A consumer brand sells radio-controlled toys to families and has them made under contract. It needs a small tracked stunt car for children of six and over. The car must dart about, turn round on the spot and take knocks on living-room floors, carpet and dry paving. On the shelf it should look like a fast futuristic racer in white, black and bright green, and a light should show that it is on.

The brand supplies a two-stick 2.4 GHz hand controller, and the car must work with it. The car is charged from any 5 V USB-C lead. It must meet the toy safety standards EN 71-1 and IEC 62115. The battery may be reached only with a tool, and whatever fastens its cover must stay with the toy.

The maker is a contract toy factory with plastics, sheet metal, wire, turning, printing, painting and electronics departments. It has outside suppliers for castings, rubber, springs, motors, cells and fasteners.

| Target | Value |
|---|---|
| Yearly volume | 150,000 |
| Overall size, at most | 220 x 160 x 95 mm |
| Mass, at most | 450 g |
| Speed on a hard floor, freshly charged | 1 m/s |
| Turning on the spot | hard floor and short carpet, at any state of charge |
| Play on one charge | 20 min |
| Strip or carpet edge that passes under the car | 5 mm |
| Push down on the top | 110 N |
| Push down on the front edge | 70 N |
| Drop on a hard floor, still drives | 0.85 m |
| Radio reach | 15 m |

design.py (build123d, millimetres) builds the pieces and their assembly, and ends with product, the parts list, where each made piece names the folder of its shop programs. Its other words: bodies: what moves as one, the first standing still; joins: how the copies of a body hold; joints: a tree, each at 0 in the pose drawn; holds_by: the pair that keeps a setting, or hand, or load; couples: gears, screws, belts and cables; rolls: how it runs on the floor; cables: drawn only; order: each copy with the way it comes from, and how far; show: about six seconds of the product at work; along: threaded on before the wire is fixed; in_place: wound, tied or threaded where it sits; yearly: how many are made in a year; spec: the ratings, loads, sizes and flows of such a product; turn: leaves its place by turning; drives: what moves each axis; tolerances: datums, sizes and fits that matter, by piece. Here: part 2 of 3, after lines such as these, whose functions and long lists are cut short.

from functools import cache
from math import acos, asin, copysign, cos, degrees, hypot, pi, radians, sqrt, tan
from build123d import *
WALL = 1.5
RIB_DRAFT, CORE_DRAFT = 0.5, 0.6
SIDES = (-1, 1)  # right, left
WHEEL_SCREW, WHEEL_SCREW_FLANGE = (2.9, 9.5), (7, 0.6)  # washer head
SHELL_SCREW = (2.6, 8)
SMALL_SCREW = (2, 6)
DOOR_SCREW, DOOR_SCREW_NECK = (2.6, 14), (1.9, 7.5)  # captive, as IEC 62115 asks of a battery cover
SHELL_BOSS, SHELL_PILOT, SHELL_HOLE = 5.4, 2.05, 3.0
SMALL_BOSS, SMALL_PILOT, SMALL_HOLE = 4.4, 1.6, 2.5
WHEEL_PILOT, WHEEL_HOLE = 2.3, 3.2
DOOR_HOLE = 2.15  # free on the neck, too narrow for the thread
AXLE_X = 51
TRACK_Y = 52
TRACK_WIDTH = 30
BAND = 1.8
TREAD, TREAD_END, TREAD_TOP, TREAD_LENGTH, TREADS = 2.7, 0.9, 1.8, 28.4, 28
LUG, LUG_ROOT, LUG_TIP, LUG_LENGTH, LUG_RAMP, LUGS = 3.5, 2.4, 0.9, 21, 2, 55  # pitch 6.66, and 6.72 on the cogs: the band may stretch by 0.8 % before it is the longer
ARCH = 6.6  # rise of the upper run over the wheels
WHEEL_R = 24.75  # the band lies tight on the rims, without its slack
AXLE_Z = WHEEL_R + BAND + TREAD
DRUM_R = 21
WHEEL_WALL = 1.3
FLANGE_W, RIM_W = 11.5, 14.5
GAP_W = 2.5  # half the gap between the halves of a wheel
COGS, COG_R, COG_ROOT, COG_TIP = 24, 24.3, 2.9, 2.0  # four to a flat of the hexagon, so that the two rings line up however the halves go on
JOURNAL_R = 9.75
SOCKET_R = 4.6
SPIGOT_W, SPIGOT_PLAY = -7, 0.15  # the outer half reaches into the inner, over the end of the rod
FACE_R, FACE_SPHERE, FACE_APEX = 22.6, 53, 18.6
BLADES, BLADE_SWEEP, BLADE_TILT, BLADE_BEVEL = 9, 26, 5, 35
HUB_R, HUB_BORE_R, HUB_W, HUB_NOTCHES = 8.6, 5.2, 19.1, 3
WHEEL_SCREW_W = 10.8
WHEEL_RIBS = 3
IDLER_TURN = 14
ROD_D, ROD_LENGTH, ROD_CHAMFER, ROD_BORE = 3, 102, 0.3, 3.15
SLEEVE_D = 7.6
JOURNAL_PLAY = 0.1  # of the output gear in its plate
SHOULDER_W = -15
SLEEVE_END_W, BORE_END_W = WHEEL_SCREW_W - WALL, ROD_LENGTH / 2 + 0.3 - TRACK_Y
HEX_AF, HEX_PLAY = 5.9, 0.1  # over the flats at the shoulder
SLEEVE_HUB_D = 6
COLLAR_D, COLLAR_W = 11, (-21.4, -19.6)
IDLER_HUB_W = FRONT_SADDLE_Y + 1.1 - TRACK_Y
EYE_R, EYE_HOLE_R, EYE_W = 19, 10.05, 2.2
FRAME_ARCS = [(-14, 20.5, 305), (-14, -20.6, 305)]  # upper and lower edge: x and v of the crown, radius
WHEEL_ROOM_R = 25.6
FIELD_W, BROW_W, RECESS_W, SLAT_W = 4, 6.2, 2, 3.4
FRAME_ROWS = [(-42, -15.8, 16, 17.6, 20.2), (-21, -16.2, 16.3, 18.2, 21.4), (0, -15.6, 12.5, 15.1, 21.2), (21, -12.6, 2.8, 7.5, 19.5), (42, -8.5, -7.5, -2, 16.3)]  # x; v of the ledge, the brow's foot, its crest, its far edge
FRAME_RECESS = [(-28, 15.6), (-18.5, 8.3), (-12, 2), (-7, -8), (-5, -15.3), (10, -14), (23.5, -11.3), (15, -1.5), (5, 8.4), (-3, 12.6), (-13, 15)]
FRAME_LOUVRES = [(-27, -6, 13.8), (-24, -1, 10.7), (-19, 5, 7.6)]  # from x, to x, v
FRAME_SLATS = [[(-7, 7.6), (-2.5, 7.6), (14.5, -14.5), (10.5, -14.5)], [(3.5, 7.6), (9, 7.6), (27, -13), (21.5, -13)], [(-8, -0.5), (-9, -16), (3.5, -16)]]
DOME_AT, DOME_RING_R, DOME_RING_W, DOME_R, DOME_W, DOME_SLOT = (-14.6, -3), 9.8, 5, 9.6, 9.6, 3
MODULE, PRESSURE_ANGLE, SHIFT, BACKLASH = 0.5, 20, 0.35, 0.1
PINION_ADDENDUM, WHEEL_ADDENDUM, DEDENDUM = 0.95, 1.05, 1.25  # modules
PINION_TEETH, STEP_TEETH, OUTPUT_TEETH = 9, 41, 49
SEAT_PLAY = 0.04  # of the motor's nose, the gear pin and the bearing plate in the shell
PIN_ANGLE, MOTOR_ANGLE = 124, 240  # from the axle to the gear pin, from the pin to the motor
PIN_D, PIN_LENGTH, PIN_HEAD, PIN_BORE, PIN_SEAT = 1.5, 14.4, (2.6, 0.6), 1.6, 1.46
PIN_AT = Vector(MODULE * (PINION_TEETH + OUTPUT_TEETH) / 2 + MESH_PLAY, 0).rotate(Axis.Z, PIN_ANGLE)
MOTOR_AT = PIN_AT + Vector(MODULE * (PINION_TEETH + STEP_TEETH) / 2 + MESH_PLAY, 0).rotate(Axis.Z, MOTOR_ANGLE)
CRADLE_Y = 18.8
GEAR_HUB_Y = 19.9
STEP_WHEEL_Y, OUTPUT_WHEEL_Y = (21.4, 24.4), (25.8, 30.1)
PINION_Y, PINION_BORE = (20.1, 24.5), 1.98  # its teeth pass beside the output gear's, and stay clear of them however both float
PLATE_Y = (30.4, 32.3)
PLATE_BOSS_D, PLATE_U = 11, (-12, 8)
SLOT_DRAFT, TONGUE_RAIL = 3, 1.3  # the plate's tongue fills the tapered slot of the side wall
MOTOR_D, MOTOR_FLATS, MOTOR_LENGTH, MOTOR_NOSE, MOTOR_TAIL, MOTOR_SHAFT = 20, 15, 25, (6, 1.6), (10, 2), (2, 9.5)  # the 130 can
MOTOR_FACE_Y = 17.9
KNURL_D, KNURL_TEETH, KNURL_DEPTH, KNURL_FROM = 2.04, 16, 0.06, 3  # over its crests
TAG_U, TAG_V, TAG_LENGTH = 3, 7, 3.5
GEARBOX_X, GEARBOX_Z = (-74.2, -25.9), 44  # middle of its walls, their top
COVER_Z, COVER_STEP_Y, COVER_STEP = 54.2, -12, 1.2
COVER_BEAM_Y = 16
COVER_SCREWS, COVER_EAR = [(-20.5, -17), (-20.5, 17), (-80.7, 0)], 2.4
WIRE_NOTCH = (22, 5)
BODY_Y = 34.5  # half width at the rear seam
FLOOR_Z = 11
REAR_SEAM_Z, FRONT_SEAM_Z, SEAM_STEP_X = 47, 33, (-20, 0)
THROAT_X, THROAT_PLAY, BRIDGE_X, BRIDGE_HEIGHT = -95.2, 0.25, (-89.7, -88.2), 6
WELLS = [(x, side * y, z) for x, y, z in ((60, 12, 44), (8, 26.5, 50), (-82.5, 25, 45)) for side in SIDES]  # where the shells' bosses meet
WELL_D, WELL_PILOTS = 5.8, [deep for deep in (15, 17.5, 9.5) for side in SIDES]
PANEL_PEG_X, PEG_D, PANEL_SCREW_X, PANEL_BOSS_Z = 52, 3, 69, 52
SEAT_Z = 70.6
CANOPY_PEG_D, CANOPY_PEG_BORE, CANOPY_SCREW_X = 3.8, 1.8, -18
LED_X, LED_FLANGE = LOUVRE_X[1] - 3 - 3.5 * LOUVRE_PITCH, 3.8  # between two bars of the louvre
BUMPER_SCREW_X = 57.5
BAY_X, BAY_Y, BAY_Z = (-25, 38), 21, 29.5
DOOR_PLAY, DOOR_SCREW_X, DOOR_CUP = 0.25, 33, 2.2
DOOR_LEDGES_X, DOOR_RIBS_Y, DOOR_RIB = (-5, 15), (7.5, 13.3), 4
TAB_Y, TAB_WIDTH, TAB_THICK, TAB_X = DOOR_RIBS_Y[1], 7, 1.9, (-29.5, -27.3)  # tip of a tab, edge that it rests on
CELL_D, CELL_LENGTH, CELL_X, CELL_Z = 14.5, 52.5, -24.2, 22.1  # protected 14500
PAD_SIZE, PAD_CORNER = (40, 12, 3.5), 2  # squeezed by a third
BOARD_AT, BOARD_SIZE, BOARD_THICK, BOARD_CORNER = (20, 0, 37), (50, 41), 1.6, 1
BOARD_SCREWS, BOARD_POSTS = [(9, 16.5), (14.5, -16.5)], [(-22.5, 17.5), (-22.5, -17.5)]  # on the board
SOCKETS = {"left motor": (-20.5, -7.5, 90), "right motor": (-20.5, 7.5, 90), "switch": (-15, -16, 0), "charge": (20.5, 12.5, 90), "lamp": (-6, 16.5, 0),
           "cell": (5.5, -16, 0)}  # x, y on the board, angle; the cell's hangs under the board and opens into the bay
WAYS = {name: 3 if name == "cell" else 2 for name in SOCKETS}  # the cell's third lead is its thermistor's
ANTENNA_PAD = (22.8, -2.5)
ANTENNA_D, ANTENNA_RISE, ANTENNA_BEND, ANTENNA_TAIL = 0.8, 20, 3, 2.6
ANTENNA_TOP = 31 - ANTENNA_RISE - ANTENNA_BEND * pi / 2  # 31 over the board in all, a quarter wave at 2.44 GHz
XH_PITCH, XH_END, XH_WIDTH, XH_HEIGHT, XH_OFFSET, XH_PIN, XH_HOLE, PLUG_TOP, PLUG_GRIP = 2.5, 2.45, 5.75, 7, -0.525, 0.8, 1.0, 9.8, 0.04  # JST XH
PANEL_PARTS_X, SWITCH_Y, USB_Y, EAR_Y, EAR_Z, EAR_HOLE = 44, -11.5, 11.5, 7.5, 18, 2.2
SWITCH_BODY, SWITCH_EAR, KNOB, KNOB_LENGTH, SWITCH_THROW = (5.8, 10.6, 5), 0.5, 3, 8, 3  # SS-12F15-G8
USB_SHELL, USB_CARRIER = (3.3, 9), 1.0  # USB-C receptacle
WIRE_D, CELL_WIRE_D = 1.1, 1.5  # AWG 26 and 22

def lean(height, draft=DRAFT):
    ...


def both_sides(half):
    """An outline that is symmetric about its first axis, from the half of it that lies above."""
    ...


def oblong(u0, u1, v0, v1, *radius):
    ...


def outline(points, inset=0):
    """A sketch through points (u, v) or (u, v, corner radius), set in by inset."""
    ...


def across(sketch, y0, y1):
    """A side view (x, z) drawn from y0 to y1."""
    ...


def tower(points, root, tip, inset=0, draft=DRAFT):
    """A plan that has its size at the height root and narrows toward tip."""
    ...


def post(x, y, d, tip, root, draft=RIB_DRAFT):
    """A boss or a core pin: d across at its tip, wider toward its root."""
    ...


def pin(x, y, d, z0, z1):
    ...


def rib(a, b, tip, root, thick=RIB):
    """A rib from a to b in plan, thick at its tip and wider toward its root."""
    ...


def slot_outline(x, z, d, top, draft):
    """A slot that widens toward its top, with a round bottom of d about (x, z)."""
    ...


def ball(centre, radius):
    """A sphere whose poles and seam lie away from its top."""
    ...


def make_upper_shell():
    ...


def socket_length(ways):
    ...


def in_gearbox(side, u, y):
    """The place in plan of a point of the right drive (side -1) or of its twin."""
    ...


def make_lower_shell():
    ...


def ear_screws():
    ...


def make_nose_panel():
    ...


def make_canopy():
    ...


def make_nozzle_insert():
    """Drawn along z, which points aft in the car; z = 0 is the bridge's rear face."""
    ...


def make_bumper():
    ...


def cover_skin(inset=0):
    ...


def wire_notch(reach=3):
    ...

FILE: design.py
def make_gearbox_cover():
    roof, beam_y = COVER_Z - 0.5, COVER_BEAM_Y
    with BuildPart() as inside:
        for side in SIDES:
            # saddles on the motor, hold-downs of the gear pin and of the rod
            with BuildPart() as saddles:
                for y in (0.5, beam_y):
                    add(rib(in_gearbox(side, MOTOR_AT.X - 6, y), in_gearbox(side, MOTOR_AT.X + 6, y), AXLE_Z + MOTOR_AT.Y + 8.3, roof + 2))
                centre = (in_gearbox(side, MOTOR_AT.X, 0)[0], -30, AXLE_Z + MOTOR_AT.Y)
                add(Solid.make_cylinder(MOTOR_D / 2, 60, Plane(centre, x_dir=(0, 0, -1), z_dir=(0, 1, 0))), mode=Mode.SUBTRACT)
            # a beam from wall to wall carries the outer ones
            add([saddles.part, rib((GEARBOX_X[0], side * beam_y), (GEARBOX_X[1], side * beam_y), GEARBOX_Z + 0.3, roof + 2, WALL)])
            add(rib(in_gearbox(side, PIN_AT.X - 2, CRADLE_Y), in_gearbox(side, PIN_AT.X + 2, CRADLE_Y), AXLE_Z + PIN_AT.Y + (PIN_D + SEAT_PLAY) / 2, roof + 2, 1.2))
            for a, b in (((0, beam_y - 3.5), (0, beam_y + 1.5)), ((-3.5, beam_y), (3.5, beam_y))):
                add(rib(in_gearbox(side, *a), in_gearbox(side, *b), AXLE_Z + ROD_D / 2 + 0.05, roof + 2, 1.3))
        with BuildPart(mode=Mode.INTERSECT):
            add(cover_skin(WALL / 2))
            add(tower(oblong(*GEARBOX_X, -30, 30), 20, GEARBOX_Z, draft=0))
    with BuildPart() as cover:
        add(cover_skin())
        # ears, each with a ring that sits over its boss
        for x, y in COVER_SCREWS:
            way = copysign(1, x + AXLE_X)
            ear = [(x - way * 6, y - 5.5), (x + way * 4.4, y - 4.2, 3.6), (x + way * 4.4, y + 4.2, 3.6), (x - way * 6, y + 5.5)]
            add(tower(ear, GEARBOX_Z, GEARBOX_Z + COVER_EAR))
        # a flange leads the beams' load to the single rear ear
        add(tower(both_sides([(GEARBOX_X[0] + 0.3, beam_y + 3), (GEARBOX_X[0] - 1.8, beam_y + 3), (GEARBOX_X[0] - 4, 4)]), GEARBOX_Z, GEARBOX_Z + COVER_EAR))
        add([cover_skin(WALL), wire_notch()], mode=Mode.SUBTRACT)
        split(bisect_by=Plane.XY.offset(GEARBOX_Z))
        add(inside.part)
        add([post(x, y, SHELL_BOSS + 2.4, GEARBOX_Z - 1.3, GEARBOX_Z) for x, y in COVER_SCREWS])
        add([post(x, y, SHELL_BOSS + 0.2, GEARBOX_Z, GEARBOX_Z - 2, 6) for x, y in COVER_SCREWS], mode=Mode.SUBTRACT)
        add([pin(x, y, SHELL_HOLE, GEARBOX_Z - 1, GEARBOX_Z + 3) for x, y in COVER_SCREWS], mode=Mode.SUBTRACT)
    return cover.part


def make_battery_door():
    top = FLOOR_Z + WALL
    with BuildPart() as door:
        add(tower(oblong(BAY_X[0] + 0.2, BAY_X[1], -BAY_Y, BAY_Y, 2), top, FLOOR_Z, DOOR_PLAY, 2))
        add([tower(oblong(TAB_X[0], BAY_X[0] + 3, y - TAB_WIDTH / 2, y + TAB_WIDTH / 2, 1), top, top + TAB_THICK, draft=5) for y in (-TAB_Y, TAB_Y)])
        # ribs carry the pad's push to the tabs and the screw
        add([rib((BAY_X[0] + 2, side * y), (DOOR_SCREW_X + 2, side * y), top + DOOR_RIB, top) for y in DOOR_RIBS_Y for side in SIDES])
        add(rib((DOOR_SCREW_X, -TAB_Y), (DOOR_SCREW_X, TAB_Y), top + DOOR_CUP - 0.2, top, 1.2))
        add(post(DOOR_SCREW_X, 0, WELL_D + 2.4, FLOOR_Z + DOOR_CUP + WALL, top, 2))
        add([post(DOOR_SCREW_X, 0, WELL_D - 0.3, FLOOR_Z + DOOR_CUP, FLOOR_Z - 1, 2), pin(DOOR_SCREW_X, 0, DOOR_HOLE, FLOOR_Z, 20)], mode=Mode.SUBTRACT)
    return door.part


def make_foam_pad():
    with BuildPart() as pad:
        with BuildSketch():
            RectangleRounded(*PAD_SIZE[:2], PAD_CORNER)
        extrude(amount=PAD_SIZE[2])
    return pad.part


# ======== Running gear: drawn about z, which points outward in the car

def turned(points):
    """A section (r, w) or (r, w, corner radius) turned about z."""
    return Solid.revolve((Plane.XZ * outline(points)).face(), 360, Axis.Z)


def hexagon(w0, w1, play=0):
    """The tapered hexagon of a sleeve, or with play the socket for it."""
    with BuildPart() as key:
        with BuildSketch(Plane.XY.offset(w0)):
            RegularPolygon((HEX_AF + play) / 2 - lean(w0 - SHOULDER_W, RIB_DRAFT), 6, major_radius=False)
        extrude(amount=w1 - w0, taper=RIB_DRAFT)
    return key.part


def cogs(way):
    """The toothed ring of a drive wheel's outer (way 1) or inner (-1) half; a gap faces aft."""
    tooth = tower(both_sides([(DRUM_R - 0.6, COG_ROOT / 2 + 0.1), (COG_R, COG_TIP / 2 + 0.1, 0.5)]), way * (FLANGE_W + 0.6), way * (GAP_W + 0.3), draft=RIB_DRAFT)
    return [tooth.rotate(Axis.Z, (k + 0.5) * 360 / COGS) for k in range(COGS)]


def inner_half(toothed):
    t, back = WHEEL_WALL, SHOULDER_W + 0.1
    seat_r, floor = SOCKET_R + SPIGOT_PLAY / 2, SPIGOT_W - 0.3  # the seat of the outer half's spigot
    with BuildPart() as half:
        add(turned([(2, GAP_W - 0.1), (JOURNAL_R - 0.5, GAP_W - 0.1), (JOURNAL_R - 0.05, GAP_W - 0.6), (JOURNAL_R, -GAP_W), (DRUM_R - 0.15, -GAP_W, 0.5), (DRUM_R, -FLANGE_W),
                    (WHEEL_R - 0.05, -FLANGE_W - 0.2, 0.5), (WHEEL_R, -RIM_W), (WHEEL_R - t, -RIM_W), (WHEEL_R - t - 0.05, -FLANGE_W - t), (DRUM_R - t, -FLANGE_W - t),
                    (DRUM_R - t - 0.15, -GAP_W - t), (JOURNAL_R - t, -GAP_W - t), (JOURNAL_R - t - 0.1, GAP_W - t), (seat_r + t + 0.1, GAP_W - t), (seat_r + t, floor - t),
                    (SOCKET_R + 0.1, floor - t), (SOCKET_R, back), (2, back)]))
        for r, root in ((DRUM_R, -GAP_W), (JOURNAL_R, GAP_W)):
            add([rib((SOCKET_R - 0.3, 0), (r - t / 2, 0), -FLANGE_W + 2, root - t / 2).rotate(Axis.Z, k * 360 / WHEEL_RIBS) for k in range(WHEEL_RIBS)])
        if toothed:
            add(cogs(-1))
        seat = turned([(0, floor), (seat_r - lean(GAP_W - floor, RIB_DRAFT), floor), (seat_r, GAP_W - 0.5), (seat_r + 0.5, GAP_W), (0, GAP_W)])
        add([seat, hexagon(back - 1, GAP_W + 1, HEX_PLAY)], mode=Mode.SUBTRACT)
    return half.part


def make_inner_drive_half():
    return inner_half(True)


def make_inner_idler_half():
    return inner_half(False)


@cache
def wheel_face():
    """The domed disc with its swept blades; each blade rises toward its bevelled leading edge."""
    pitch = 360 / BLADES
    centre = Vector(lean(FACE_SPHERE, BLADE_TILT), 0, FACE_APEX - FACE_SPHERE).rotate(Axis.Z, pitch / 2 + BLADE_SWEEP / 3 - 90)
    root, tip = (Vector(p.X, p.Y, centre.Z + sqrt(FACE_SPHERE ** 2 - (p.X - centre.X) ** 2 - (p.Y - centre.Y) ** 2))
                 for p in (Vector(HUB_R + 0.6, 0).rotate(Axis.Z, BLADE_SWEEP), Vector(FACE_R, 0)))
    near, far = root + (root - tip) * 0.15, tip + (tip - root) * 0.3
    corners = [near.rotate(Axis.Z, -pitch / 3), far.rotate(Axis.Z, -pitch / 3), far.rotate(Axis.Z, pitch), near.rotate(Axis.Z, pitch)]
    with BuildPart() as blade:
        add(tower([tuple(p)[:2] for p in corners], FLANGE_W + 0.6, HUB_W + 2, draft=0))
        add(ball(centre, FACE_SPHERE), mode=Mode.INTERSECT)
        split(bisect_by=Plane(root, z_dir=Vector(0, 0, 1).cross(tip - root).rotate(Axis((0, 0, 0), tip - root), -BLADE_BEVEL)))
    with BuildPart() as face:
        add([blade.part.rotate(Axis.Z, k * pitch) for k in range(BLADES)])
        add(turned([(HUB_R + 0.4, FLANGE_W), (FACE_R, FLANGE_W), (FACE_R - 0.4, HUB_W + 2), (HUB_R + 0.7, HUB_W + 2)]), mode=Mode.INTERSECT)
    return face.part


@cache
def outer_half(toothed):
    t, seat = WHEEL_WALL, WHEEL_SCREW_W
    with BuildPart() as room:
        add(turned([(SOCKET_R, GAP_W - 1), (DRUM_R - t, GAP_W - 1), (DRUM_R - t - 0.3, HUB_W), (HUB_BORE_R + t + 0.15, HUB_W), (HUB_BORE_R + t, SLEEVE_END_W), (SOCKET_R + 0.1, SLEEVE_END_W)]))
        add(ball((0, 0, FACE_APEX - FACE_SPHERE), FACE_SPHERE - 1.9), mode=Mode.INTERSECT)
        add([rib((SOCKET_R - 1, 0), (DRUM_R, 0), GAP_W, HUB_W, 0.9).rotate(Axis.Z, k * 360 / WHEEL_RIBS) for k in range(WHEEL_RIBS)], mode=Mode.SUBTRACT)
    with BuildPart() as half:
        add(turned([(WHEEL_HOLE / 2, GAP_W), (DRUM_R - 0.15, GAP_W, 0.5), (DRUM_R, FLANGE_W), (WHEEL_R - 0.05, FLANGE_W + 0.2, 0.5), (WHEEL_R, RIM_W, 0.9), (FACE_R + 0.3, RIM_W, 0.8),
                    (FACE_R + 0.1, FLANGE_W + 1.3), (HUB_R + 1.5, FLANGE_W + 1.3), (HUB_R + 1.5, HUB_W - 2.1), (HUB_R, HUB_W - 2.1), (HUB_R - 0.1, HUB_W - 0.9, 0.5),
                    (HUB_BORE_R + 0.15, HUB_W + 0.1, 0.5), (HUB_BORE_R, seat), (WHEEL_HOLE / 2, seat)]))
        add(wheel_face())
        if toothed:
            add(cogs(1))
        add(room.part, mode=Mode.SUBTRACT)
        tip_r = SOCKET_R - lean(GAP_W - SPIGOT_W, RIB_DRAFT)
        add(turned([(0, SPIGOT_W), (tip_r - 0.3, SPIGOT_W), (tip_r, SPIGOT_W + 0.3), (SOCKET_R, GAP_W), (0, GAP_W)]))
        add(hexagon(SPIGOT_W - 1, SLEEVE_END_W, HEX_PLAY), mode=Mode.SUBTRACT)
        notch = across(outline([(HUB_BORE_R - 1, HUB_W - 0.1), (HUB_R + 0.2, HUB_W - 1.4), (HUB_R + 0.2, HUB_W + 1), (HUB_BORE_R - 1, HUB_W + 1)]), -0.3, 0.3)
        add([notch.rotate(Axis.Z, 50 + k * 360 / HUB_NOTCHES) for k in range(HUB_NOTCHES)], mode=Mode.SUBTRACT)
    return half.part


def other_hand(piece):
    with BuildPart() as twin:
        add(piece)
        mirror(about=Plane.XZ, mode=Mode.REPLACE)
    return twin.part


def make_right_drive_wheel():
    return outer_half(True)


def make_left_drive_wheel():
    return other_hand(outer_half(True))


def make_right_idler_wheel():
    return outer_half(False)


def make_left_idler_wheel():
    return other_hand(outer_half(False))


@cache
def frame_skin(inset=0):
    """The side frame as a solid, set in by inset; it runs on behind its back edge."""
    back = -EYE_W - 1

    def drum(x, v, radius, way=1):
        return Solid.make_cone(radius, radius - way * lean(15, 1), 15, Plane((x, v, back)))

    with BuildPart() as waist:
        add(tower(oblong(-AXLE_X + 3, AXLE_X - 6, -30, 30), back, back + 15, draft=0))
        for x, v, radius in FRAME_ARCS:
            add(drum(x, v - copysign(radius, v), radius - inset), mode=Mode.INTERSECT)
    wires = []
    for x, ledge, foot, crest, edge in FRAME_ROWS:
        points = [Vector(x, v, w - inset) for v, w in ((-22, BROW_W + 0.6), (ledge, FIELD_W), (foot, FIELD_W), (crest, BROW_W), (edge - inset / 2, EYE_W + 0.2))]
        crown = (points[3] + points[4]) / 2 + Vector(1, 0, 0).cross(points[4] - points[3]) * 0.12
        closing = [points[4], Vector(x, edge, -1), Vector(x, -22, -1), points[0]]
        wires.append(Wire([*(Edge.make_line(a, b) for a, b in zip(points[:3], points[1:4])), Edge.make_three_point_arc(points[3], crown, points[4]),
                           *(Edge.make_line(a, b) for a, b in zip(closing, closing[1:]))]))
    with BuildPart() as recess:
        add(tower(FRAME_RECESS, RECESS_W - inset, 9, -inset, -5))
        add(drum(*DOME_AT, DOME_RING_R + 0.4 - inset), mode=Mode.SUBTRACT)
    with BuildPart() as relief:
        add(Solid.make_loft(wires))
        add([drum(side * AXLE_X, 0, WHEEL_ROOM_R + inset, -1) for side in SIDES] + [recess.part], mode=Mode.SUBTRACT)
        add(post(*DOME_AT, 2 * (DOME_RING_R - inset), DOME_RING_W - inset, 0, 2))
        add(ball((*DOME_AT, DOME_W - DOME_R), DOME_R - 1.3 * inset) & pin(*DOME_AT, 2 * DOME_R + 1, DOME_RING_W - inset - 0.5, 15))
        add(tower(oblong(-AXLE_X, AXLE_X, -30, 30), back, EYE_W - inset, draft=0))
        add(waist.part, mode=Mode.INTERSECT)
    with BuildPart() as skin:
        add(relief.part)
        add([post(side * AXLE_X, 0, 2 * (EYE_R - inset), EYE_W - inset, back, 1) for side in SIDES])
    return skin.part


@cache
def make_right_side_frame():
    with BuildPart() as slats:
        add([tower(points, SLAT_W, RECESS_W - 0.4, draft=-8) for points in FRAME_SLATS])
        add([tower(oblong(x0, x1, v - 0.7, v + 0.7), SLAT_W + 0.2, RECESS_W - 0.4, draft=-8) for x0, x1, v in FRAME_LOUVRES])
        add(tower(FRAME_RECESS, RECESS_W - 1, 9, -0.6, 0), mode=Mode.INTERSECT)
    with BuildPart() as dome_slot:
        x, v = DOME_AT
        add(tower(oblong(x - 10, x + 10, v - DOME_SLOT / 2, v + DOME_SLOT / 2), DOME_RING_W, 12, draft=-2))
        add(ball((x, v, DOME_W - DOME_R), DOME_R - 0.8), mode=Mode.SUBTRACT)
    with BuildPart() as frame:
        add(frame_skin())
        add(slats.part)
        add([dome_slot.part, frame_skin(WHEEL_WALL)], mode=Mode.SUBTRACT)
        # eyes and their ribs
        for side in SIDES:
            add(post(side * AXLE_X, 0, 2 * (EYE_HOLE_R + 1.3), -EYE_W, EYE_W - 0.5))
            add([rib((side * (AXLE_X - 9), v), (side * (AXLE_X - 24), v), -EYE_W, EYE_W - 0.5) for v in (-5, 5)])
        add([post(side * AXLE_X, 0, 2 * EYE_HOLE_R, EYE_W + 0.5, -EYE_W - 0.5) for side in SIDES], mode=Mode.SUBTRACT)
        split(bisect_by=Plane.XY.offset(-EYE_W))
    return frame.part


def make_left_side_frame():
    return other_hand(make_right_side_frame())


def track_path(out):
    """The track's line, out from its inner face, from the middle of the lower run forward."""
    centres = (AXLE_X ** 2 + ARCH ** 2) / (2 * ARCH)  # from the arch's centre to an axle
    radius = WHEEL_R + out
    top = Vector(0, radius).rotate(Axis.Z, -degrees(asin(AXLE_X / centres))) + Vector(AXLE_X, 0)
    with BuildLine() as path:
        Line((0, -radius), (AXLE_X, -radius))
        ThreePointArc((AXLE_X, -radius), (AXLE_X + radius, 0), top)
        ThreePointArc(top, (0, radius + ARCH), (-top.X, top.Y))
        ThreePointArc((-top.X, top.Y), (-AXLE_X - radius, 0), (-AXLE_X, -radius))
        Line((-AXLE_X, -radius), (0, -radius))
    return Wire(path.edges())


def track_stations(count, first):
    """Evenly spaced places on the middle of the band, from the point first: x along it, y toward the wheels."""
    path = track_path(BAND / 2)
    start = path.param_at_point(first)
    points = [path.position_at((start + k / count) % 1) for k in range(count)]
    ways = [path.tangent_at((start + k / count) % 1) for k in range(count)]
    return [Plane(p, x_dir=t * copysign(1, p.cross(t).Z), z_dir=(0, 0, 1)).location for p, t in zip(points, ways)]


def make_track():
    crown = (TREAD_LENGTH / 2) ** 2 / (2 * (TREAD - TREAD_END))  # radius along a tread
    with BuildPart() as tread:
        top = -BAND / 2 - TREAD
        section = outline([(-TREAD_TOP / 2, top, 0.6), (TREAD_TOP / 2, top, 0.6), (TREAD_TOP, top + 4), (-TREAD_TOP, top + 4)])
        add(Solid.revolve(section.face(), 40, Axis((0, top + crown, 0), (1, 0, 0))).rotate(Axis((0, top + crown, 0), (1, 0, 0)), -20))
        Box(6, 6, TREAD_LENGTH, align=(Align.CENTER, Align.MAX, Align.CENTER), mode=Mode.INTERSECT)
    with BuildPart() as lug:
        with BuildSketch(Plane.XZ.offset(-BAND / 2 + 0.4)):
            Rectangle(LUG_ROOT + 0.2, LUG_LENGTH + 0.5)
        with BuildSketch(Plane.XZ.offset(-BAND / 2 - LUG)):
            Rectangle(LUG_TIP, LUG_LENGTH - 2 * LUG_RAMP)
        loft(ruled=True)
    with BuildPart() as track:
        with BuildSketch():
            add(Face(track_path(BAND), [track_path(0)]))
        extrude(amount=TRACK_WIDTH / 2, both=True)
        fillet(track.edges().group_by(Axis.Z)[0] + track.edges().group_by(Axis.Z)[-1], 0.5)
        with Locations(*track_stations(TREADS, (0, -WHEEL_R - BAND / 2))):
            add(tread.part)
        with Locations(*track_stations(LUGS, (-AXLE_X - WHEEL_R - BAND / 2, 0))):
            add(lug.part)
    return track.part


# ======== Drive train

def gear_outline(teeth, shift):
    """Involute teeth, one of them on +x; each flank is an arc through three of its points."""
    angle = radians(PRESSURE_ANGLE)
    pitch = MODULE * teeth / 2
    base, root, tip = pitch * cos(angle), pitch + MODULE * (shift - DEDENDUM), pitch + MODULE * (shift + (PINION_ADDENDUM if shift > 0 else WHEEL_ADDENDUM))
    thickness = MODULE * (pi / 2 + 2 * shift * tan(angle)) - BACKLASH / 2

    def flank(radius, hand):
        pressure = acos(base / max(radius, base))
        half = thickness / (2 * pitch) + (tan(angle) - angle) - (tan(pressure) - pressure)
        return Vector(radius, 0).rotate(Axis.Z, hand * degrees(half))

    start = max(root, base)
    radii = (start, start + (tip - start) * 0.4, tip)
    edges = [Edge.make_three_point_arc(*(flank(r, hand) for r in radii)) for hand in SIDES]
    edges += [Edge.make_line(flank(tip, -1), flank(tip, 1)), Edge.make_line(flank(root, 1), flank(root, -1).rotate(Axis.Z, 360 / teeth))]
    if root < base:
        edges += [Edge.make_line(flank(root, hand), flank(base, hand)) for hand in SIDES]
    return Face(Wire([edge.rotate(Axis.Z, k * 360 / teeth) for k in range(teeth) for edge in edges]))


def gear(teeth, shift, w0, w1):
    return Solid.extrude(Pos(0, 0, w0) * gear_outline(teeth, shift), (0, 0, w1 - w0))


def sleeve(hub_w, flange_w):
    """Runs on a rod, and carries both halves of a wheel on its hexagon."""
    with BuildPart() as shank:
        add([post(0, 0, SLEEVE_HUB_D, hub_w, flange_w), post(0, 0, SLEEVE_D - 0.15, SHOULDER_W, flange_w)])
        add(hexagon(SHOULDER_W, SLEEVE_END_W))
        chamfer(shank.edges().group_by(Axis.Z)[-1], 0.4)
    return shank.part


def sleeve_bore(hub_w):
    """The rod bears at the narrow end of the bore, under the middle of the track; the screw's pilot hole lies beyond."""
    mouth, taper = ROD_BORE / 2 + lean(BORE_END_W - hub_w, CORE_DRAFT), lean(SLEEVE_END_W - BORE_END_W, CORE_DRAFT) / 2
    return turned([(0, hub_w - 0.1), (mouth + 0.4, hub_w - 0.1), (mouth, hub_w + 0.3), (ROD_BORE / 2, BORE_END_W), (WHEEL_PILOT / 2 - taper, BORE_END_W),
                   (WHEEL_PILOT / 2 + taper, SLEEVE_END_W + 0.1), (0, SLEEVE_END_W + 0.1)])


def make_output_gear():
    w0, w1, hub_w = (y - TRACK_Y for y in (*OUTPUT_WHEEL_Y, GEAR_HUB_Y))
    with BuildPart() as wheel:
        add(gear(OUTPUT_TEETH, -SHIFT, w0, w1))
        add(post(0, 0, MODULE * OUTPUT_TEETH - 4.8, w1 - 2, w0 - 1, 2), mode=Mode.SUBTRACT)
        add([sleeve(hub_w, w1 - 1), pin(0, 0, SLEEVE_D, w1 - 1, BODY_Y - TRACK_Y)])  # the journal in the plate has no draft
        add(sleeve_bore(hub_w), mode=Mode.SUBTRACT)
    return wheel.part


def make_idler_sleeve():
    with BuildPart() as hub:
        add(sleeve(IDLER_HUB_W, sum(COLLAR_W) / 2))
        add(post(0, 0, COLLAR_D, *COLLAR_W[::-1]))
        add(sleeve_bore(IDLER_HUB_W), mode=Mode.SUBTRACT)
    return hub.part


def make_compound_gear():
    """z = 0 is the end of its hub."""
    w0, w1, end = (y - GEAR_HUB_Y for y in (*STEP_WHEEL_Y, OUTPUT_WHEEL_Y[1]))
    with BuildPart() as wheel:
        add(gear(STEP_TEETH, -SHIFT, w0, w1))
        add(post(0, 0, MODULE * STEP_TEETH - 4.6, w1 - 1.6, w0 - 1, 2), mode=Mode.SUBTRACT)
        add([gear(PINION_TEETH, SHIFT, w1, end), post(0, 0, 4, 0, w1 - 1)])
        add(pin(0, 0, PIN_BORE, -1, end + 1), mode=Mode.SUBTRACT)
    return wheel.part


def make_pinion():
    length = PINION_Y[1] - PINION_Y[0]
    with BuildPart() as pinion:
        add(gear(PINION_TEETH, SHIFT, 0, length))
        add(pin(0, 0, PINION_BORE, -1, length + 1), mode=Mode.SUBTRACT)
        chamfer(pinion.edges().group_by(Axis.Z)[0].filter_by(lambda e: e.is_closed), 0.3)
    return pinion.part


def make_bearing_plate():
    """Bears the sleeve and holds the gear pin; its tongue sets it in the side wall. z = 0 is its inner face."""
    thick, boss = PLATE_Y[1] - PLATE_Y[0], BODY_Y - 0.2 - PLATE_Y[0]
    (u0, u1), top = PLATE_U, GEARBOX_Z - AXLE_Z
    with BuildPart() as plate:
        add(tower([(u0, top, 1.5), (u0, -u1, 7), (u1, -u1, 7), (u1, top, 1.5)], 0, thick))
        with BuildSketch(Plane.XY.offset(thick)):
            add(slot_outline(0, 0, PLATE_BOSS_D, top - 0.3, SLOT_DRAFT))
            add(slot_outline(0, 0, PLATE_BOSS_D - 2 * TONGUE_RAIL, top, SLOT_DRAFT), mode=Mode.SUBTRACT)
            Circle(PLATE_BOSS_D / 2 - 0.1)
        extrude(amount=boss - thick)
        add([pin(0, 0, SLEEVE_D + JOURNAL_PLAY, -1, boss + 1), pin(PIN_AT.X, PIN_AT.Y, PIN_SEAT, -1, thick + 1)], mode=Mode.SUBTRACT)
        chamfer(plate.edges().filter_by(GeomType.CIRCLE).group_by(Axis.Z)[0].filter_by(lambda e: e.is_closed), 0.25)
    return plate.part


def make_gear_pin():
    """Its head keeps the compound gear on the plate, and that gear the output gear; z = 0 is the face under the head."""
    with BuildPart() as dowel:
        add(turned(gear_pin_section()))
    return dowel.part


def gear_pin_section():
    r, head_r, high = PIN_D / 2, PIN_HEAD[0] / 2, PIN_HEAD[1]
    return [(0, -high), (head_r - 0.2, -high), (head_r, 0.2 - high), (head_r, 0), (r, 0), (r, PIN_LENGTH - 0.3), (r - 0.15, PIN_LENGTH), (0, PIN_LENGTH)]


def make_axle_rod():
    with BuildPart() as rod:
        Cylinder(ROD_D / 2, ROD_LENGTH)
        chamfer(rod.edges().filter_by(GeomType.CIRCLE), ROD_CHAMFER)
    return rod.part


def make_receiver_board():
    with BuildPart() as board:
        with BuildSketch():
            RectangleRounded(*BOARD_SIZE, BOARD_CORNER)
            with Locations(*BOARD_SCREWS):
                Circle(SMALL_HOLE / 2, mode=Mode.SUBTRACT)
            for name, (x, y, angle) in SOCKETS.items():
                with Locations(Location((x, y), angle)):
                    with GridLocations(XH_PITCH, 0, WAYS[name], 1):
                        Circle(XH_HOLE / 2, mode=Mode.SUBTRACT)
            with Locations(ANTENNA_PAD):
                Circle(XH_HOLE / 2, mode=Mode.SUBTRACT)
        extrude(amount=BOARD_THICK)
    return board.part

def make_antenna_wire():
    """z = 0 is the board's top face; the free end points aft."""
    with BuildPart() as wire:
        with BuildLine(Plane.XZ):
            knee = ANTENNA_RISE + ANTENNA_BEND
            FilletPolyline((0, -ANTENNA_TAIL), (0, knee), (-ANTENNA_BEND - ANTENNA_TOP, knee), radius=ANTENNA_BEND)
        with BuildSketch(Plane.XY.offset(-ANTENNA_TAIL)):
            Circle(ANTENNA_D / 2)
        sweep()
    return wire.part


# ======== Bought parts

def make_screw(d, length):
    head, high = 1.9 * d, 0.83 * d
    with BuildPart() as screw:
        add(turned([(0, -length), (0.1 * d, -length), (d / 2, 0.8 * d - length), (d / 2, 0), (head / 2, 0), (head / 2, 0.48 * d), (0.63 * d, high), (0, high)]))
        for angle in (0, 90):
            add(across(outline([(-0.55 * d, high + 0.1), (-0.15 * d, 0.25 * d), (0.15 * d, 0.25 * d), (0.55 * d, high + 0.1)]), -0.12 * d, 0.12 * d).rotate(Axis.Z, angle), mode=Mode.SUBTRACT)
    return screw.part


def make_wheel_screw():
    (d, _), (flange, thick) = WHEEL_SCREW, WHEEL_SCREW_FLANGE
    with BuildPart() as screw:
        add([make_screw(*WHEEL_SCREW), turned([(d / 2, 0), (flange / 2, 0), (flange / 2, thick, thick / 2), (d / 2, thick)])])
    return screw.part


def make_door_screw():
    neck, long = DOOR_SCREW_NECK
    with BuildPart() as screw:
        add(make_screw(*DOOR_SCREW))
        add(turned(oblong(neck / 2, DOOR_SCREW[0], -long, 0)), mode=Mode.SUBTRACT)
    return screw.part


def make_motor():
    with BuildPart() as can:
        with BuildSketch():
            Circle(MOTOR_D / 2)
            Rectangle(MOTOR_FLATS, MOTOR_D + 1, mode=Mode.INTERSECT)
        extrude(amount=-MOTOR_LENGTH)
        add([pin(0, 0, MOTOR_NOSE[0], 0, MOTOR_NOSE[1]), pin(0, 0, MOTOR_TAIL[0], -MOTOR_LENGTH, -MOTOR_LENGTH - MOTOR_TAIL[1])])
        with Locations(*[(side * TAG_U, TAG_V, -MOTOR_LENGTH - TAG_LENGTH / 2) for side in SIDES]):
            Box(2, 0.4, TAG_LENGTH)
        add([pin(0, 0, 13.4, -1, -21), pin(0, 0, MOTOR_SHAFT[0] + 0.05, 2, -MOTOR_LENGTH - 1)], mode=Mode.SUBTRACT)
    return can.part


def make_motor_rotor():
    with BuildPart() as rotor:
        add([pin(0, 0, MOTOR_SHAFT[0], MOTOR_SHAFT[1], -MOTOR_LENGTH - 0.8), pin(0, 0, 12.6, -4, -16), pin(0, 0, 4, -1.1, -20.9)])
        # a fine straight knurl, whose crests bite 0.03 deep into the pinion
        add(pin(0, 0, KNURL_D, KNURL_FROM, MOTOR_SHAFT[1]))
        with BuildSketch(Plane.XY.offset(KNURL_FROM)):
            with PolarLocations(KNURL_D / 2, KNURL_TEETH):
                RegularPolygon(KNURL_DEPTH, 4)
        extrude(amount=MOTOR_SHAFT[1], mode=Mode.SUBTRACT)
    return rotor.part


def make_capacitor():
    """A ceramic disc whose leads reach the motor's tags; z = 0 is the tags' end."""
    with BuildPart() as disc:
        with Locations((0, 0, -4.5)):
            Cylinder(2.3, 2.2, rotation=(90, 0, 0))
        for side in SIDES:
            with BuildSketch(Plane.XZ):
                Polygon((side * (TAG_U + 0.3), 0), (side * (TAG_U - 0.3), 0), (side * 1, -3.5), (side * 1.6, -3.5), align=None)
            extrude(amount=0.2, both=True)
    return disc.part


def make_cell():
    with BuildPart() as cell:
        add(pin(0, 0, CELL_D, 0, CELL_LENGTH))
        fillet(cell.edges().filter_by(GeomType.CIRCLE), 1)
    return cell.part


def ear_plate(thick, width):
    with BuildPart() as plate:
        with BuildSketch():
            RectangleRounded(width, 2 * EAR_Y + 4.5, 1.5)
            with GridLocations(0, 2 * EAR_Y, 1, 2):
                Circle(EAR_HOLE / 2, mode=Mode.SUBTRACT)
        extrude(amount=thick)
    return plate.part


def make_switch():
    """z = 0 is the face of its ears; the knob points down."""
    wide, long, high = SWITCH_BODY
    with BuildPart() as case:
        add(ear_plate(SWITCH_EAR, wide))
        Box(wide, long, high, align=(Align.CENTER, Align.CENTER, Align.MIN))
        with Locations(*[(0, k * 3, high + 1.2) for k in (-1, 0, 1)]):
            Box(1.4, 0.4, 2.4)
        with Locations((0, 0, 2)):
            Box(KNOB + 1.1, KNOB + SWITCH_THROW + 2, 3, mode=Mode.SUBTRACT)
        Box(KNOB + 0.1, KNOB + SWITCH_THROW + 0.2, 2, mode=Mode.SUBTRACT)
    return case.part


def make_switch_knob():
    with BuildPart() as knob:
        with Locations((0, 0, 2)):
            Box(KNOB + 1, KNOB + 2, 2.9)
        with Locations((0, 0, 1)):
            Box(KNOB, KNOB, KNOB_LENGTH + 1, align=(Align.CENTER, Align.CENTER, Align.MAX))
    return knob.part


def make_charging_socket():
    """A USB-C receptacle on its carrier; z = 0 is the carrier's face, the mouth points down."""
    thick, wide = USB_SHELL
    with BuildPart() as socket:
        add(ear_plate(USB_CARRIER, 6))
        with BuildSketch():
            SlotOverall(wide, thick, rotation=90)
        extrude(amount=FLOOR_Z - EAR_Z)
        with BuildSketch(Plane.XY.offset(FLOOR_Z - EAR_Z)):
            SlotOverall(8.34, 2.56, rotation=90)
            Rectangle(0.7, 6.7, mode=Mode.SUBTRACT)
        extrude(amount=6.2, mode=Mode.SUBTRACT)
        with Locations(*[(0, side * 1.5, USB_CARRIER + 1) for side in SIDES]):
            Box(1.4, 0.4, 2)
    return socket.part


def make_led():
    with BuildPart() as led:
        add(turned([(0, 0), (LED_FLANGE / 2, 0), (LED_FLANGE / 2, 1), (1.5, 1), (1.5, 5.2, 1.45), (0, 5.2)]))
        with Locations(*[(0, side * 1.25, -2) for side in SIDES]):
            Box(0.5, 0.5, 4)
    return led.part


def make_board_socket(ways=2):
    long, wide, high = socket_length(ways), XH_WIDTH, XH_HEIGHT
    with BuildPart() as socket:
        with Locations((0, XH_OFFSET, high / 2)):
            Box(long, wide, high)
        with Locations((0, XH_OFFSET, 1.5 + high / 2)):
            Box(long - 1, wide - 1, high, mode=Mode.SUBTRACT)
        with Locations((0, XH_OFFSET + wide / 2, 1.5 + high / 2)):
            Box(1.6, 2, high, mode=Mode.SUBTRACT)  # keyway
        add([pin((k - (ways - 1) / 2) * XH_PITCH, 0, XH_PIN, -3, 0) for k in range(ways)])
    return socket.part


def make_plug(ways=2):
    long, wide = socket_length(ways), XH_WIDTH
    with BuildPart() as plug:
        with Locations((0, XH_OFFSET, (1.5 + PLUG_TOP) / 2)):
            Box(long - 1 + PLUG_GRIP, wide - 1, PLUG_TOP - 1.5)
        with Locations((0, XH_OFFSET + wide / 2 - 0.5, (2 + PLUG_TOP) / 2)):
            Box(1.4, 1, PLUG_TOP - 2)  # key
        with Locations((0, XH_OFFSET, PLUG_TOP - 0.5)):
            Box(long - 0.1, wide, 1)
    return plug.part


def make_cell_socket():
    return make_board_socket(WAYS["cell"])


def make_cell_plug():
    return make_plug(WAYS["cell"])


# ======== Places

def on_axle(x, side, turn=0):
    """A wheel's place: z outward from the middle of its track."""
    return Pos(x, side * TRACK_Y, AXLE_Z) * Rot(-90 * side, 0, 0) * Rot(0, 0, -side * turn)


def in_drive(side, at, y, turn=0):
    """A place in the right drive (side -1), or in its twin: at is (u, v), y the distance from the car's middle."""
    return Pos(-AXLE_X, 0, AXLE_Z) * Rot(0, 0, 90 + 90 * side) * Rot(90, 0, 0) * Pos(at.X, at.Y, y) * Rot(0, 0, turn)


def on_board(x, y, angle=0):
    return Pos(BOARD_AT) * Pos(x, y, BOARD_THICK) * Rot(0, 0, angle)


def at_socket(name):
    place = on_board(*SOCKETS[name])
    return place * Pos(0, 0, -BOARD_THICK) * UPSIDE_DOWN if name == "cell" else place


def meshed(line, turn, teeth, mate_teeth):
    """The turn at which a gear has a gap for its mate; line is the direction from the mate to it."""
    return line + 180 - 180 / teeth + (line - turn) * mate_teeth / teeth


COMPOUND_TURN = meshed(PIN_ANGLE, 0, PINION_TEETH, OUTPUT_TEETH)
PINION_TURN = meshed(MOTOR_ANGLE, COMPOUND_TURN, PINION_TEETH, STEP_TEETH)
UPSIDE_DOWN = Rot(180, 0, 0)
UPPER_SOCKETS = [name for name in SOCKETS if name != "cell"]

if __name__ == "__main__":
    track, rod, plate, dowel = make_track(), make_axle_rod(), make_bearing_plate(), make_gear_pin()
    drive_half, idler_half, idler_sleeve = make_inner_drive_half(), make_inner_idler_half(), make_idler_sleeve()
    output_gear, compound_gear, pinion = make_output_gear(), make_compound_gear(), make_pinion()
    motor, rotor, capacitor, socket, plug = make_motor(), make_motor_rotor(), make_capacitor(), make_board_socket(), make_plug()
    wheel_screw, shell_screw, small_screw = make_wheel_screw(), make_screw(*SHELL_SCREW), make_screw(*SMALL_SCREW)
    assembly = Compound(children=[
        Location() * make_lower_shell(),  # Lower shell-1
        Location() * make_upper_shell(),  # Upper shell-1
        Location() * make_canopy(),  # Canopy-1
        Location() * make_nose_panel(),  # Nose panel-1
        Location() * make_bumper(),  # Bumper-1
        Plane((BRIDGE_X[0], 0, REAR_SEAM_Z), x_dir=(0, -1, 0), z_dir=(-1, 0, 0)).location * make_nozzle_insert(),  # Nozzle insert-1
        Location() * make_gearbox_cover(),  # Gearbox cover-1
        Location() * make_battery_door(),  # Battery door-1
        *[Pos(0, side * TRACK_Y, AXLE_Z) * Rot(90, 0, 0) * track for side in SIDES],  # Track
        on_axle(0, -1) * make_right_side_frame(),  # Right side frame-1
        on_axle(0, 1) * make_left_side_frame(),  # Left side frame-1
        on_axle(-AXLE_X, -1) * make_right_drive_wheel(),  # Right drive wheel-1
        on_axle(-AXLE_X, 1) * make_left_drive_wheel(),  # Left drive wheel-1
        on_axle(AXLE_X, -1, IDLER_TURN) * make_right_idler_wheel(),  # Right idler wheel-1
        on_axle(AXLE_X, 1, IDLER_TURN) * make_left_idler_wheel(),  # Left idler wheel-1
        *[on_axle(-AXLE_X, side) * drive_half for side in SIDES],  # Inner drive half
        *[on_axle(AXLE_X, side, IDLER_TURN) * idler_half for side in SIDES],  # Inner idler half
        *[on_axle(AXLE_X, side, IDLER_TURN) * idler_sleeve for side in SIDES],  # Idler sleeve
        *[on_axle(x, side, turn) * Pos(0, 0, WHEEL_SCREW_W) * wheel_screw for x, turn in ((-AXLE_X, 0), (AXLE_X, IDLER_TURN)) for side in SIDES],  # Wheel screw
        *[Pos(x, 0, AXLE_Z) * Rot(90, 0, 0) * rod for x in (-AXLE_X, AXLE_X)],  # Axle rod
        *[in_drive(side, Vector(), TRACK_Y) * output_gear for side in SIDES],  # Output gear
        *[in_drive(side, Vector(), PLATE_Y[0]) * plate for side in SIDES],  # Bearing plate
        *[in_drive(side, PIN_AT, PLATE_Y[1] - PIN_LENGTH) * dowel for side in SIDES],  # Gear pin
        *[in_drive(side, PIN_AT, GEAR_HUB_Y, COMPOUND_TURN) * compound_gear for side in SIDES],  # Compound gear
        *[in_drive(side, MOTOR_AT, PINION_Y[0], PINION_TURN) * pinion for side in SIDES],  # Pinion
        *[in_drive(side, MOTOR_AT, MOTOR_FACE_Y) * motor for side in SIDES],  # Motor
        *[in_drive(side, MOTOR_AT, MOTOR_FACE_Y) * rotor for side in SIDES],  # Motor rotor
        *[in_drive(side, MOTOR_AT + Vector(0, TAG_V), MOTOR_FACE_Y - MOTOR_LENGTH - TAG_LENGTH) * capacitor for side in SIDES],  # Suppression capacitor
        Pos(BOARD_AT) * make_receiver_board(),  # Receiver board-1
        *[at_socket(name) * socket for name in UPPER_SOCKETS],  # Board socket
        *[at_socket(name) * plug for name in UPPER_SOCKETS],  # Plug
        at_socket("cell") * make_cell_socket(),  # Cell socket-1
        at_socket("cell") * make_cell_plug(),  # Cell plug-1
        on_board(*ANTENNA_PAD) * make_antenna_wire(),  # Antenna wire-1
        Pos(LED_X, 0, SEAT_Z) * make_led(),  # LED-1
        Pos(CELL_X, 0, CELL_Z) * Rot(0, 90, 0) * make_cell(),  # Battery cell-1
        Pos(CELL_X + CELL_LENGTH / 2, 0, FLOOR_Z + WALL) * make_foam_pad(),  # Foam pad-1
        Pos(PANEL_PARTS_X, SWITCH_Y, EAR_Z) * make_switch(),  # Power switch-1
        Pos(PANEL_PARTS_X, SWITCH_Y + SWITCH_THROW / 2, EAR_Z) * make_switch_knob(),  # Switch knob-1
        Pos(PANEL_PARTS_X, USB_Y, EAR_Z) * make_charging_socket(),  # Charging socket-1
        *[Pos(x, y, z - WALL) * UPSIDE_DOWN * shell_screw for x, y, z in WELLS],  # Shell screw
        *[Pos(x, y, GEARBOX_Z + COVER_EAR) * shell_screw for x, y in COVER_SCREWS],  # Cover screw
        Pos(CANOPY_SCREW_X, 0, SEAT_Z - WALL) * UPSIDE_DOWN * shell_screw,  # Canopy screw-1
        Pos(PANEL_SCREW_X, 0, PANEL_BOSS_Z - WALL) * UPSIDE_DOWN * small_screw,  # Panel screw-1
        Pos(BUMPER_SCREW_X, 0, FLOOR_Z - 2) * UPSIDE_DOWN * shell_screw,  # Bumper screw-1
        Pos(DOOR_SCREW_X, 0, FLOOR_Z + DOOR_CUP) * UPSIDE_DOWN * make_door_screw(),  # Door screw-1
        *[on_board(x, y) * small_screw for x, y in BOARD_SCREWS],  # Board screw
        *[Pos(x, y, EAR_Z + (SWITCH_EAR if y < 0 else USB_CARRIER)) * small_screw for x, y in ear_screws()],  # Ear screw
    ])


# ======== Product

WHITE, BLACK, GREEN = "white plastic", "black plastic", "#62d410 plastic"
MOTOR_NAME = "brushed motor 130 with neodymium magnets and knurled shaft, 3.7 V, 12600 rpm free, 7.6 mN m and 3 A at stall"
SWITCH_NAME = "slide switch SS-12F15-G8, 50 V 0.5 A"
SIDE_NAMES = {1: "right", 2: "left"}


def made(name, material, finish, **more):
    return name, {"folder": name.lower().replace(" ", "_"), "material": material, "finish": finish, **more}


def tapping(size):
    return {"bought": "TAPPING {}x{}".format(*size)}


def special_screw(name, size, grams, neck=0):
    """A tapping screw with another head or shank than the plain one; its thread cuts its own way."""
    d, length = size
    return {"bought": name, "material": "steel", "finish": "nickel", "grams": grams, "threads": [{"male": True, "d": d, "pitch": -1, "from": [0, 0, -neck], "to": [0, 0, -length]}]}


def numbered(name, count):
    return [f"{name}-{k + 1}" for k in range(count)]


def lead(colour, *points, d=WIRE_D):
    """A wire through (x, y, z, direction) points on the body."""
    return {"d": d, "finish": f"{colour} plastic", "through": [["body", [round(v, 2) for v in p[:3]], list(p[3])] for p in points]}


def pole(name, hand):
    """Where a lead enters a plug: at either end (hand -1 or 1), or in the middle of three ways (0)."""
    return (*(at_socket(name) * Pos(hand * (WAYS[name] - 1) * XH_PITCH / 2, XH_OFFSET, PLUG_TOP)).position, UP if name == "cell" else DOWN)


def over(name, hand, way, rise=5):
    """The crown of a lead's bend over its plug, which it reaches heading that way."""
    return (*(Vector(pole(name, hand)[:3]) - Vector(way) * rise + Vector(0, 0, rise)), way)


def drive_to(right, left, seconds):
    return {"move": {"right drive wheel": 360 * right, "left drive wheel": 360 * left, "roll": round((right + left) * pi * (WHEEL_R + BAND / 2))}, "seconds": seconds}


UP, DOWN, AHEAD, AFT, LEFT, RIGHT = (0, 0, 1), (0, 0, -1), (1, 0, 0), (-1, 0, 0), (0, 1, 0), (0, -1, 0)
NOTCH_Z, BOARD_FRONT = GEARBOX_Z + WIRE_NOTCH[1] / 2, BOARD_AT[0] + BOARD_SIZE[0] / 2
LEADS = []
for name, side, colours in (("right motor", -1, ("blue", "white")), ("left motor", 1, ("green", "yellow"))):
    for hand, colour in zip(SIDES, colours):
        x, y = in_gearbox(side, MOTOR_AT.X + hand * TAG_U, MOTOR_FACE_Y - MOTOR_LENGTH - TAG_LENGTH / 2 + side * hand * 0.8)
        LEADS.append(lead(colour, (x, y, AXLE_Z + MOTOR_AT.Y + TAG_V + 0.2, UP), (x + 6, y, NOTCH_Z, AHEAD), (GEARBOX_X[1] + 4, y, NOTCH_Z, AHEAD), over(name, hand, AHEAD), pole(name, hand)))
for hand, colour in ((-1, "black"), (0, "white"), (1, "red")):
    x, y, z, _ = pole("cell", -hand)
    step = hand * CELL_WIRE_D
    LEADS.append(lead(colour, (CELL_X + 14 + step, -CELL_D / 2, CELL_Z, RIGHT), (CELL_X + 21, y + 1 + hand, CELL_Z - 1 + step, AHEAD), (x - 6 + step, y, z - 6 + step, AHEAD), pole("cell", -hand),
                      d=CELL_WIRE_D if hand else WIRE_D))
for hand, colour in zip(SIDES, ("black", "red")):
    y = SWITCH_Y - 1.5 + 1.5 * hand
    LEADS.append(lead("blue", (PANEL_PARTS_X, y, EAR_Z + SWITCH_BODY[2] + 2.4, UP), (BOARD_FRONT + 2, y, BOARD_AT[2], UP), (BOARD_FRONT + 2, y, BOARD_AT[2] + 10, UP),
                      (BOARD_FRONT - 5, y, BOARD_AT[2] + 17 - hand, AFT), over("switch", hand, AFT, 6 - hand), pole("switch", hand)))
    y = USB_Y + 1.5 * hand
    LEADS.append(lead(colour, (PANEL_PARTS_X, y, EAR_Z + USB_CARRIER + 2, UP), (BOARD_FRONT + 2, y, BOARD_AT[2] - 1, UP), (BOARD_FRONT + 5, y + 1, BOARD_AT[2] + 12, UP),
                      over("charge", hand, AFT, 4.5), pole("charge", hand)))
    # the leads to the upper shell lie in loops, so that it can be lifted off and laid aside
    LEADS.append(lead(colour, (LED_X, hand * 1.25, SEAT_Z - 4, DOWN), (LED_X - 6, hand * 1.25, SEAT_Z - 10, AFT), (LED_X - 16 + hand, 9, SEAT_Z - 10, LEFT), (LED_X - 6, 18 - hand, SEAT_Z - 10, AHEAD),
                      over("lamp", hand, AHEAD, 8 + hand), pole("lamp", hand)))

PLUGS, BOARD_SOCKETS = numbered("Plug", len(UPPER_SOCKETS)) + ["Cell plug-1"], numbered("Board socket", len(UPPER_SOCKETS)) + ["Cell socket-1"]
JOINTS, BODIES, COUPLES, DRIVES = [], {"body": ["Lower shell-1"]}, [], []
for n, side in zip(SIDE_NAMES, SIDES):
    hand, Hand = SIDE_NAMES[n], SIDE_NAMES[n].title()
    BODIES |= {f"{hand} drive wheel": [f"Output gear-{n}", f"Inner drive half-{n}", f"{Hand} drive wheel-1", f"Wheel screw-{n}"],
               f"{hand} idler wheel": [f"Idler sleeve-{n}", f"Inner idler half-{n}", f"{Hand} idler wheel-1", f"Wheel screw-{n + 2}"],
               f"{hand} compound gear": [f"Compound gear-{n}"], f"{hand} rotor": [f"Motor rotor-{n}", f"Pinion-{n}"]}
    axes = {"drive wheel": in_drive(side, Vector(), TRACK_Y), "idler wheel": on_axle(AXLE_X, side),
            "compound gear": in_drive(side, PIN_AT, STEP_WHEEL_Y[1]), "rotor": in_drive(side, MOTOR_AT, MOTOR_FACE_Y)}
    JOINTS += [{"name": f"{hand} {name}", "type": "hinge", "on": "body", "moves": f"{hand} {name}", "at": list(place.position), "axis": [0, 1, 0]} for name, place in axes.items()]
    COUPLES += [{"follows": f"{hand} compound gear", "drive": f"{hand} drive wheel", "ratio": -OUTPUT_TEETH / PINION_TEETH, "between": [f"Compound gear-{n}", f"Output gear-{n}"]},
                {"follows": f"{hand} rotor", "drive": f"{hand} compound gear", "ratio": -STEP_TEETH / PINION_TEETH, "between": [f"Pinion-{n}", f"Compound gear-{n}"]},
                # the track lies on both halves of each wheel
                *[{"follows": f"{hand} idler wheel", "drive": f"{hand} drive wheel", "between": halves, "belt": f"Track-{n}"}
                  for halves in ([f"{Hand} idler wheel-1", f"{Hand} drive wheel-1"], [f"Inner idler half-{n}", f"Inner drive half-{n}"])]]
    # 2.65 mN m per A over 0.15 A, through 24.8 to 1 at 0.8 efficiency: 0.028 N m at 0.7 A, and 0.07 at the current limit of 1.5 A.
    # Straight ahead it takes 0.35 A and turns 448 rpm, 1.2 m/s, with the cell at 3.85 V; a spin on carpet takes 0.04 N m, and the track slips at 0.047.
    DRIVES.append({"joint": f"{hand} drive wheel", "by": [f"Motor-{n}", f"Motor rotor-{n}"], "rated": 0.028, "peak": 0.07, "speed": 2690})

product = {
    "name": "RC tracked stunt car (toy)",
    "yearly": 150000,
    "pieces": dict([
        made("Lower shell", "ABS", WHITE), made("Upper shell", "ABS", WHITE), made("Canopy", "ABS", BLACK), made("Nose panel", "ABS", GREEN),
        made("Bumper", "PP", BLACK), made("Nozzle insert", "ABS", BLACK), made("Gearbox cover", "ABS", WHITE), made("Battery door", "ABS", WHITE),
        made("Track", "TPE", "#62d410 rubber"), made("Right side frame", "ABS", BLACK), made("Left side frame", "ABS", BLACK),
        made("Right drive wheel", "ABS", BLACK), made("Left drive wheel", "ABS", BLACK), made("Right idler wheel", "ABS", BLACK), made("Left idler wheel", "ABS", BLACK),
        made("Inner drive half", "ABS", BLACK), made("Inner idler half", "ABS", BLACK),
        made("Idler sleeve", "acetal (POM)", WHITE), made("Output gear", "acetal (POM)", WHITE), made("Pinion", "acetal (POM)", WHITE),
        made("Compound gear", "PA6", WHITE), made("Bearing plate", "PA6", WHITE), made("Axle rod", "stainless spring steel 1.4310", "steel"),
        made("Gear pin", "cold-heading steel C10C", "nickel"), made("Receiver board", "FR4", "green"), made("Antenna wire", "copper", "tin"), made("Foam pad", "foam", "black foam"),
    ]) | {
        "Motor": {"bought": MOTOR_NAME, "material": "steel", "finish": "zinc steel", "grams": 12},
        "Motor rotor": {"bought": MOTOR_NAME, "material": "steel", "finish": "steel", "grams": 5},
        "Suppression capacitor": {"bought": "ceramic disc capacitor 100 nF 50 V", "material": "ceramic", "finish": "orange plastic", "grams": 0.1},
        "Battery cell": {"bought": "Li-ion cell 14500, 3.7 V 0.5 Ah 10 C, with 5 A protection circuit, 10 k thermistor and three leads", "material": "steel", "finish": "blue plastic", "grams": 19},
        "Power switch": {"bought": SWITCH_NAME, "material": "steel", "finish": "zinc steel", "grams": 1.1},
        "Switch knob": {"bought": SWITCH_NAME, "material": "acetal (POM)", "finish": BLACK, "grams": 0.2},
        "Charging socket": {"bought": "USB-C panel socket 5 V 1 A, two leads, with CC resistors", "material": "steel", "finish": "nickel", "grams": 1},
        "Board socket": {"bought": "JST B2B-XH-A socket, 3 A", "material": "PA6", "finish": WHITE, "grams": 0.15},
        "Plug": {"bought": "JST XHP-2 plug, 3 A", "material": "PA6", "finish": WHITE, "grams": 0.1},
        "Cell socket": {"bought": "JST B3B-XH-A socket, 3 A", "material": "PA6", "finish": WHITE, "grams": 0.2},
        "Cell plug": {"bought": "JST XHP-3 plug, 3 A", "material": "PA6", "finish": WHITE, "grams": 0.15},
        "LED": {"bought": "LED 3"},
        "Wheel screw": special_screw("washer-head tapping screw {} x {}".format(*WHEEL_SCREW), WHEEL_SCREW, 0.7),
        "Door screw": special_screw("captive tapping screw {} x {}, necked to {} x {}".format(*DOOR_SCREW, *DOOR_SCREW_NECK), DOOR_SCREW, 0.6, DOOR_SCREW_NECK[1]),
        "Shell screw": tapping(SHELL_SCREW), "Cover screw": tapping(SHELL_SCREW), "Canopy screw": tapping(SHELL_SCREW),
        "Bumper screw": tapping(SHELL_SCREW), "Board screw": tapping(SMALL_SCREW), "Ear screw": tapping(SMALL_SCREW), "Panel screw": tapping(SMALL_SCREW),
    },
    "bodies": BODIES | {"switch knob": ["Switch knob-1"]},
    "joins": [
        ["Antenna wire-1", "Receiver board-1", "solder"], ["Foam pad-1", "Battery door-1", "glue"],
        *[[f"{a}-{n}", f"{b}-{n}", how] for n in SIDE_NAMES for a, b, how in (("Pinion", "Motor rotor", "press"), ("Gear pin", "Bearing plate", "press"), ("Suppression capacitor", "Motor", "solder"))],
        *[[socket, "Receiver board-1", "solder"] for socket in BOARD_SOCKETS],
        *[[plug, socket, "press"] for plug, socket in zip(PLUGS, BOARD_SOCKETS)],  # a friction lock holds each, and lets go by hand
    ],
    "joints": JOINTS + [{"name": "power", "type": "slide", "on": "body", "moves": "switch knob", "at": [PANEL_PARTS_X, SWITCH_Y, EAR_Z], "axis": [0, -1, 0],
                         "range": [0, SWITCH_THROW], "holds_by": ["Power switch-1", "Switch knob-1"]}],
    "couples": COUPLES,
    "drives": DRIVES,
    # the gear moulder holds the press fits and the bearings closer than the shells' sizes
    "tolerances": {
        "Pinion": {"features": [{"at": [0, 0, 2], "size": [-0.04, 0.025]}]},
        "Compound gear": {"features": [{"at": [0, 0, 5], "size": [-0.035, 0.03]}]},
        "Output gear": {"features": [{"at": [SLEEVE_D / 2, 0, PLATE_Y[1] - TRACK_Y], "size": [-0.05, 0.035]}]},
        "Bearing plate": {"features": [{"at": [0, 0, 1], "size": [-0.035, 0.05]}, {"at": [PIN_AT.X, PIN_AT.Y, 1], "size": [-0.06, 0.005]}]},
    },
    "rolls": {"along": [1, 0, 0], "wheels": []},
    # Rails
    #   VBAT  3.7 V, 3 A at most: protected cell -> its leads and plug -> resettable fuse of 2 A, against shorts
    #   VM    3.7 V, 3 A at most, 2.9 V then: VBAT -> power transistor -> both bridges and the ATtiny1614 controller
    #   3V3   3.3 V, 15 mA: VM -> MCP1700 -> nRF24L01+ radio; controller and radio work down to 1.9 V
    #   VUSB  5 V, 0.2 A: charging socket -> its leads -> MCP73833 -> VBAT; it charges from 0 to 50 C, until the cell is full or its timer runs out
    # Loads and inputs
    #   power switch: pulls down the power transistor's gate, so that opening it cuts the drives; two blue leads. VUSB lifts that gate: on charge the car is off.
    #   right motor: a bridge of four MOSFETs over a shunt of 0.1 ohm, 0.35 to 1 A running; blue and white leads through the cover's notch.
    #     A comparator of the controller chops it at 1.5 A, in starting and reversing too.
    #     The controller's ADC reads the same shunt: after 1 s over 1.1 A, or 30 s over 0.75 A, the motor stays off until the stick is let go.
    #     A resettable fuse in the motor's own lead (holds 0.75 A, trips by 1.5 A) backs this up.
    #   left motor: the same; green and yellow leads through the same notch
    #   cell's thermistor: the charger's THERM input; white lead
    #   lamp: 5 mA from VBAT, lit while the car is on and while it charges, dark when the cell is full; two leads to the deck
    #   antenna wire: stands on the board, at the radio's matching network
    #   There are no brakes or encoders: the bridges short the motors whenever the controller doesn't drive them.
    "cables": LEADS,
    "order": [
        {"group": "top", "steps": [
            {"put": ["Upper shell-1"]},
            {"put": ["Nose panel-1", "LED-1"], "from": UP, "travel": 15},
            {"put": ["Canopy-1"], "from": UP, "travel": 15},
            {"put": ["Canopy screw-1", "Panel screw-1"], "from": DOWN, "travel": 45}]},
        *[{"group": f"{hand} motor", "steps": [
            {"put": [f"Motor-{n}", f"Motor rotor-{n}"]},
            {"put": [f"Pinion-{n}"], "from": [0, side, 0], "travel": 10},
            {"put": [f"Suppression capacitor-{n}"], "from": [0, -side, 0], "travel": 10}]} for (n, hand), side in zip(SIDE_NAMES.items(), SIDES)],
        # the pin is pressed in until it is flush with the plate, and closes the set: each of two hands then holds one set, with the rod shut in between them
        *[{"group": f"{hand} gears", "steps": [
            {"put": [f"Bearing plate-{n}"]},
            {"put": [f"Output gear-{n}"], "from": [0, -side, 0], "travel": 45},
            {"put": [f"Compound gear-{n}"], "from": [0, -side, 0], "travel": 15},
            {"put": [f"Gear pin-{n}"], "from": [0, -side, 0], "travel": 20}]} for (n, hand), side in zip(SIDE_NAMES.items(), SIDES)],
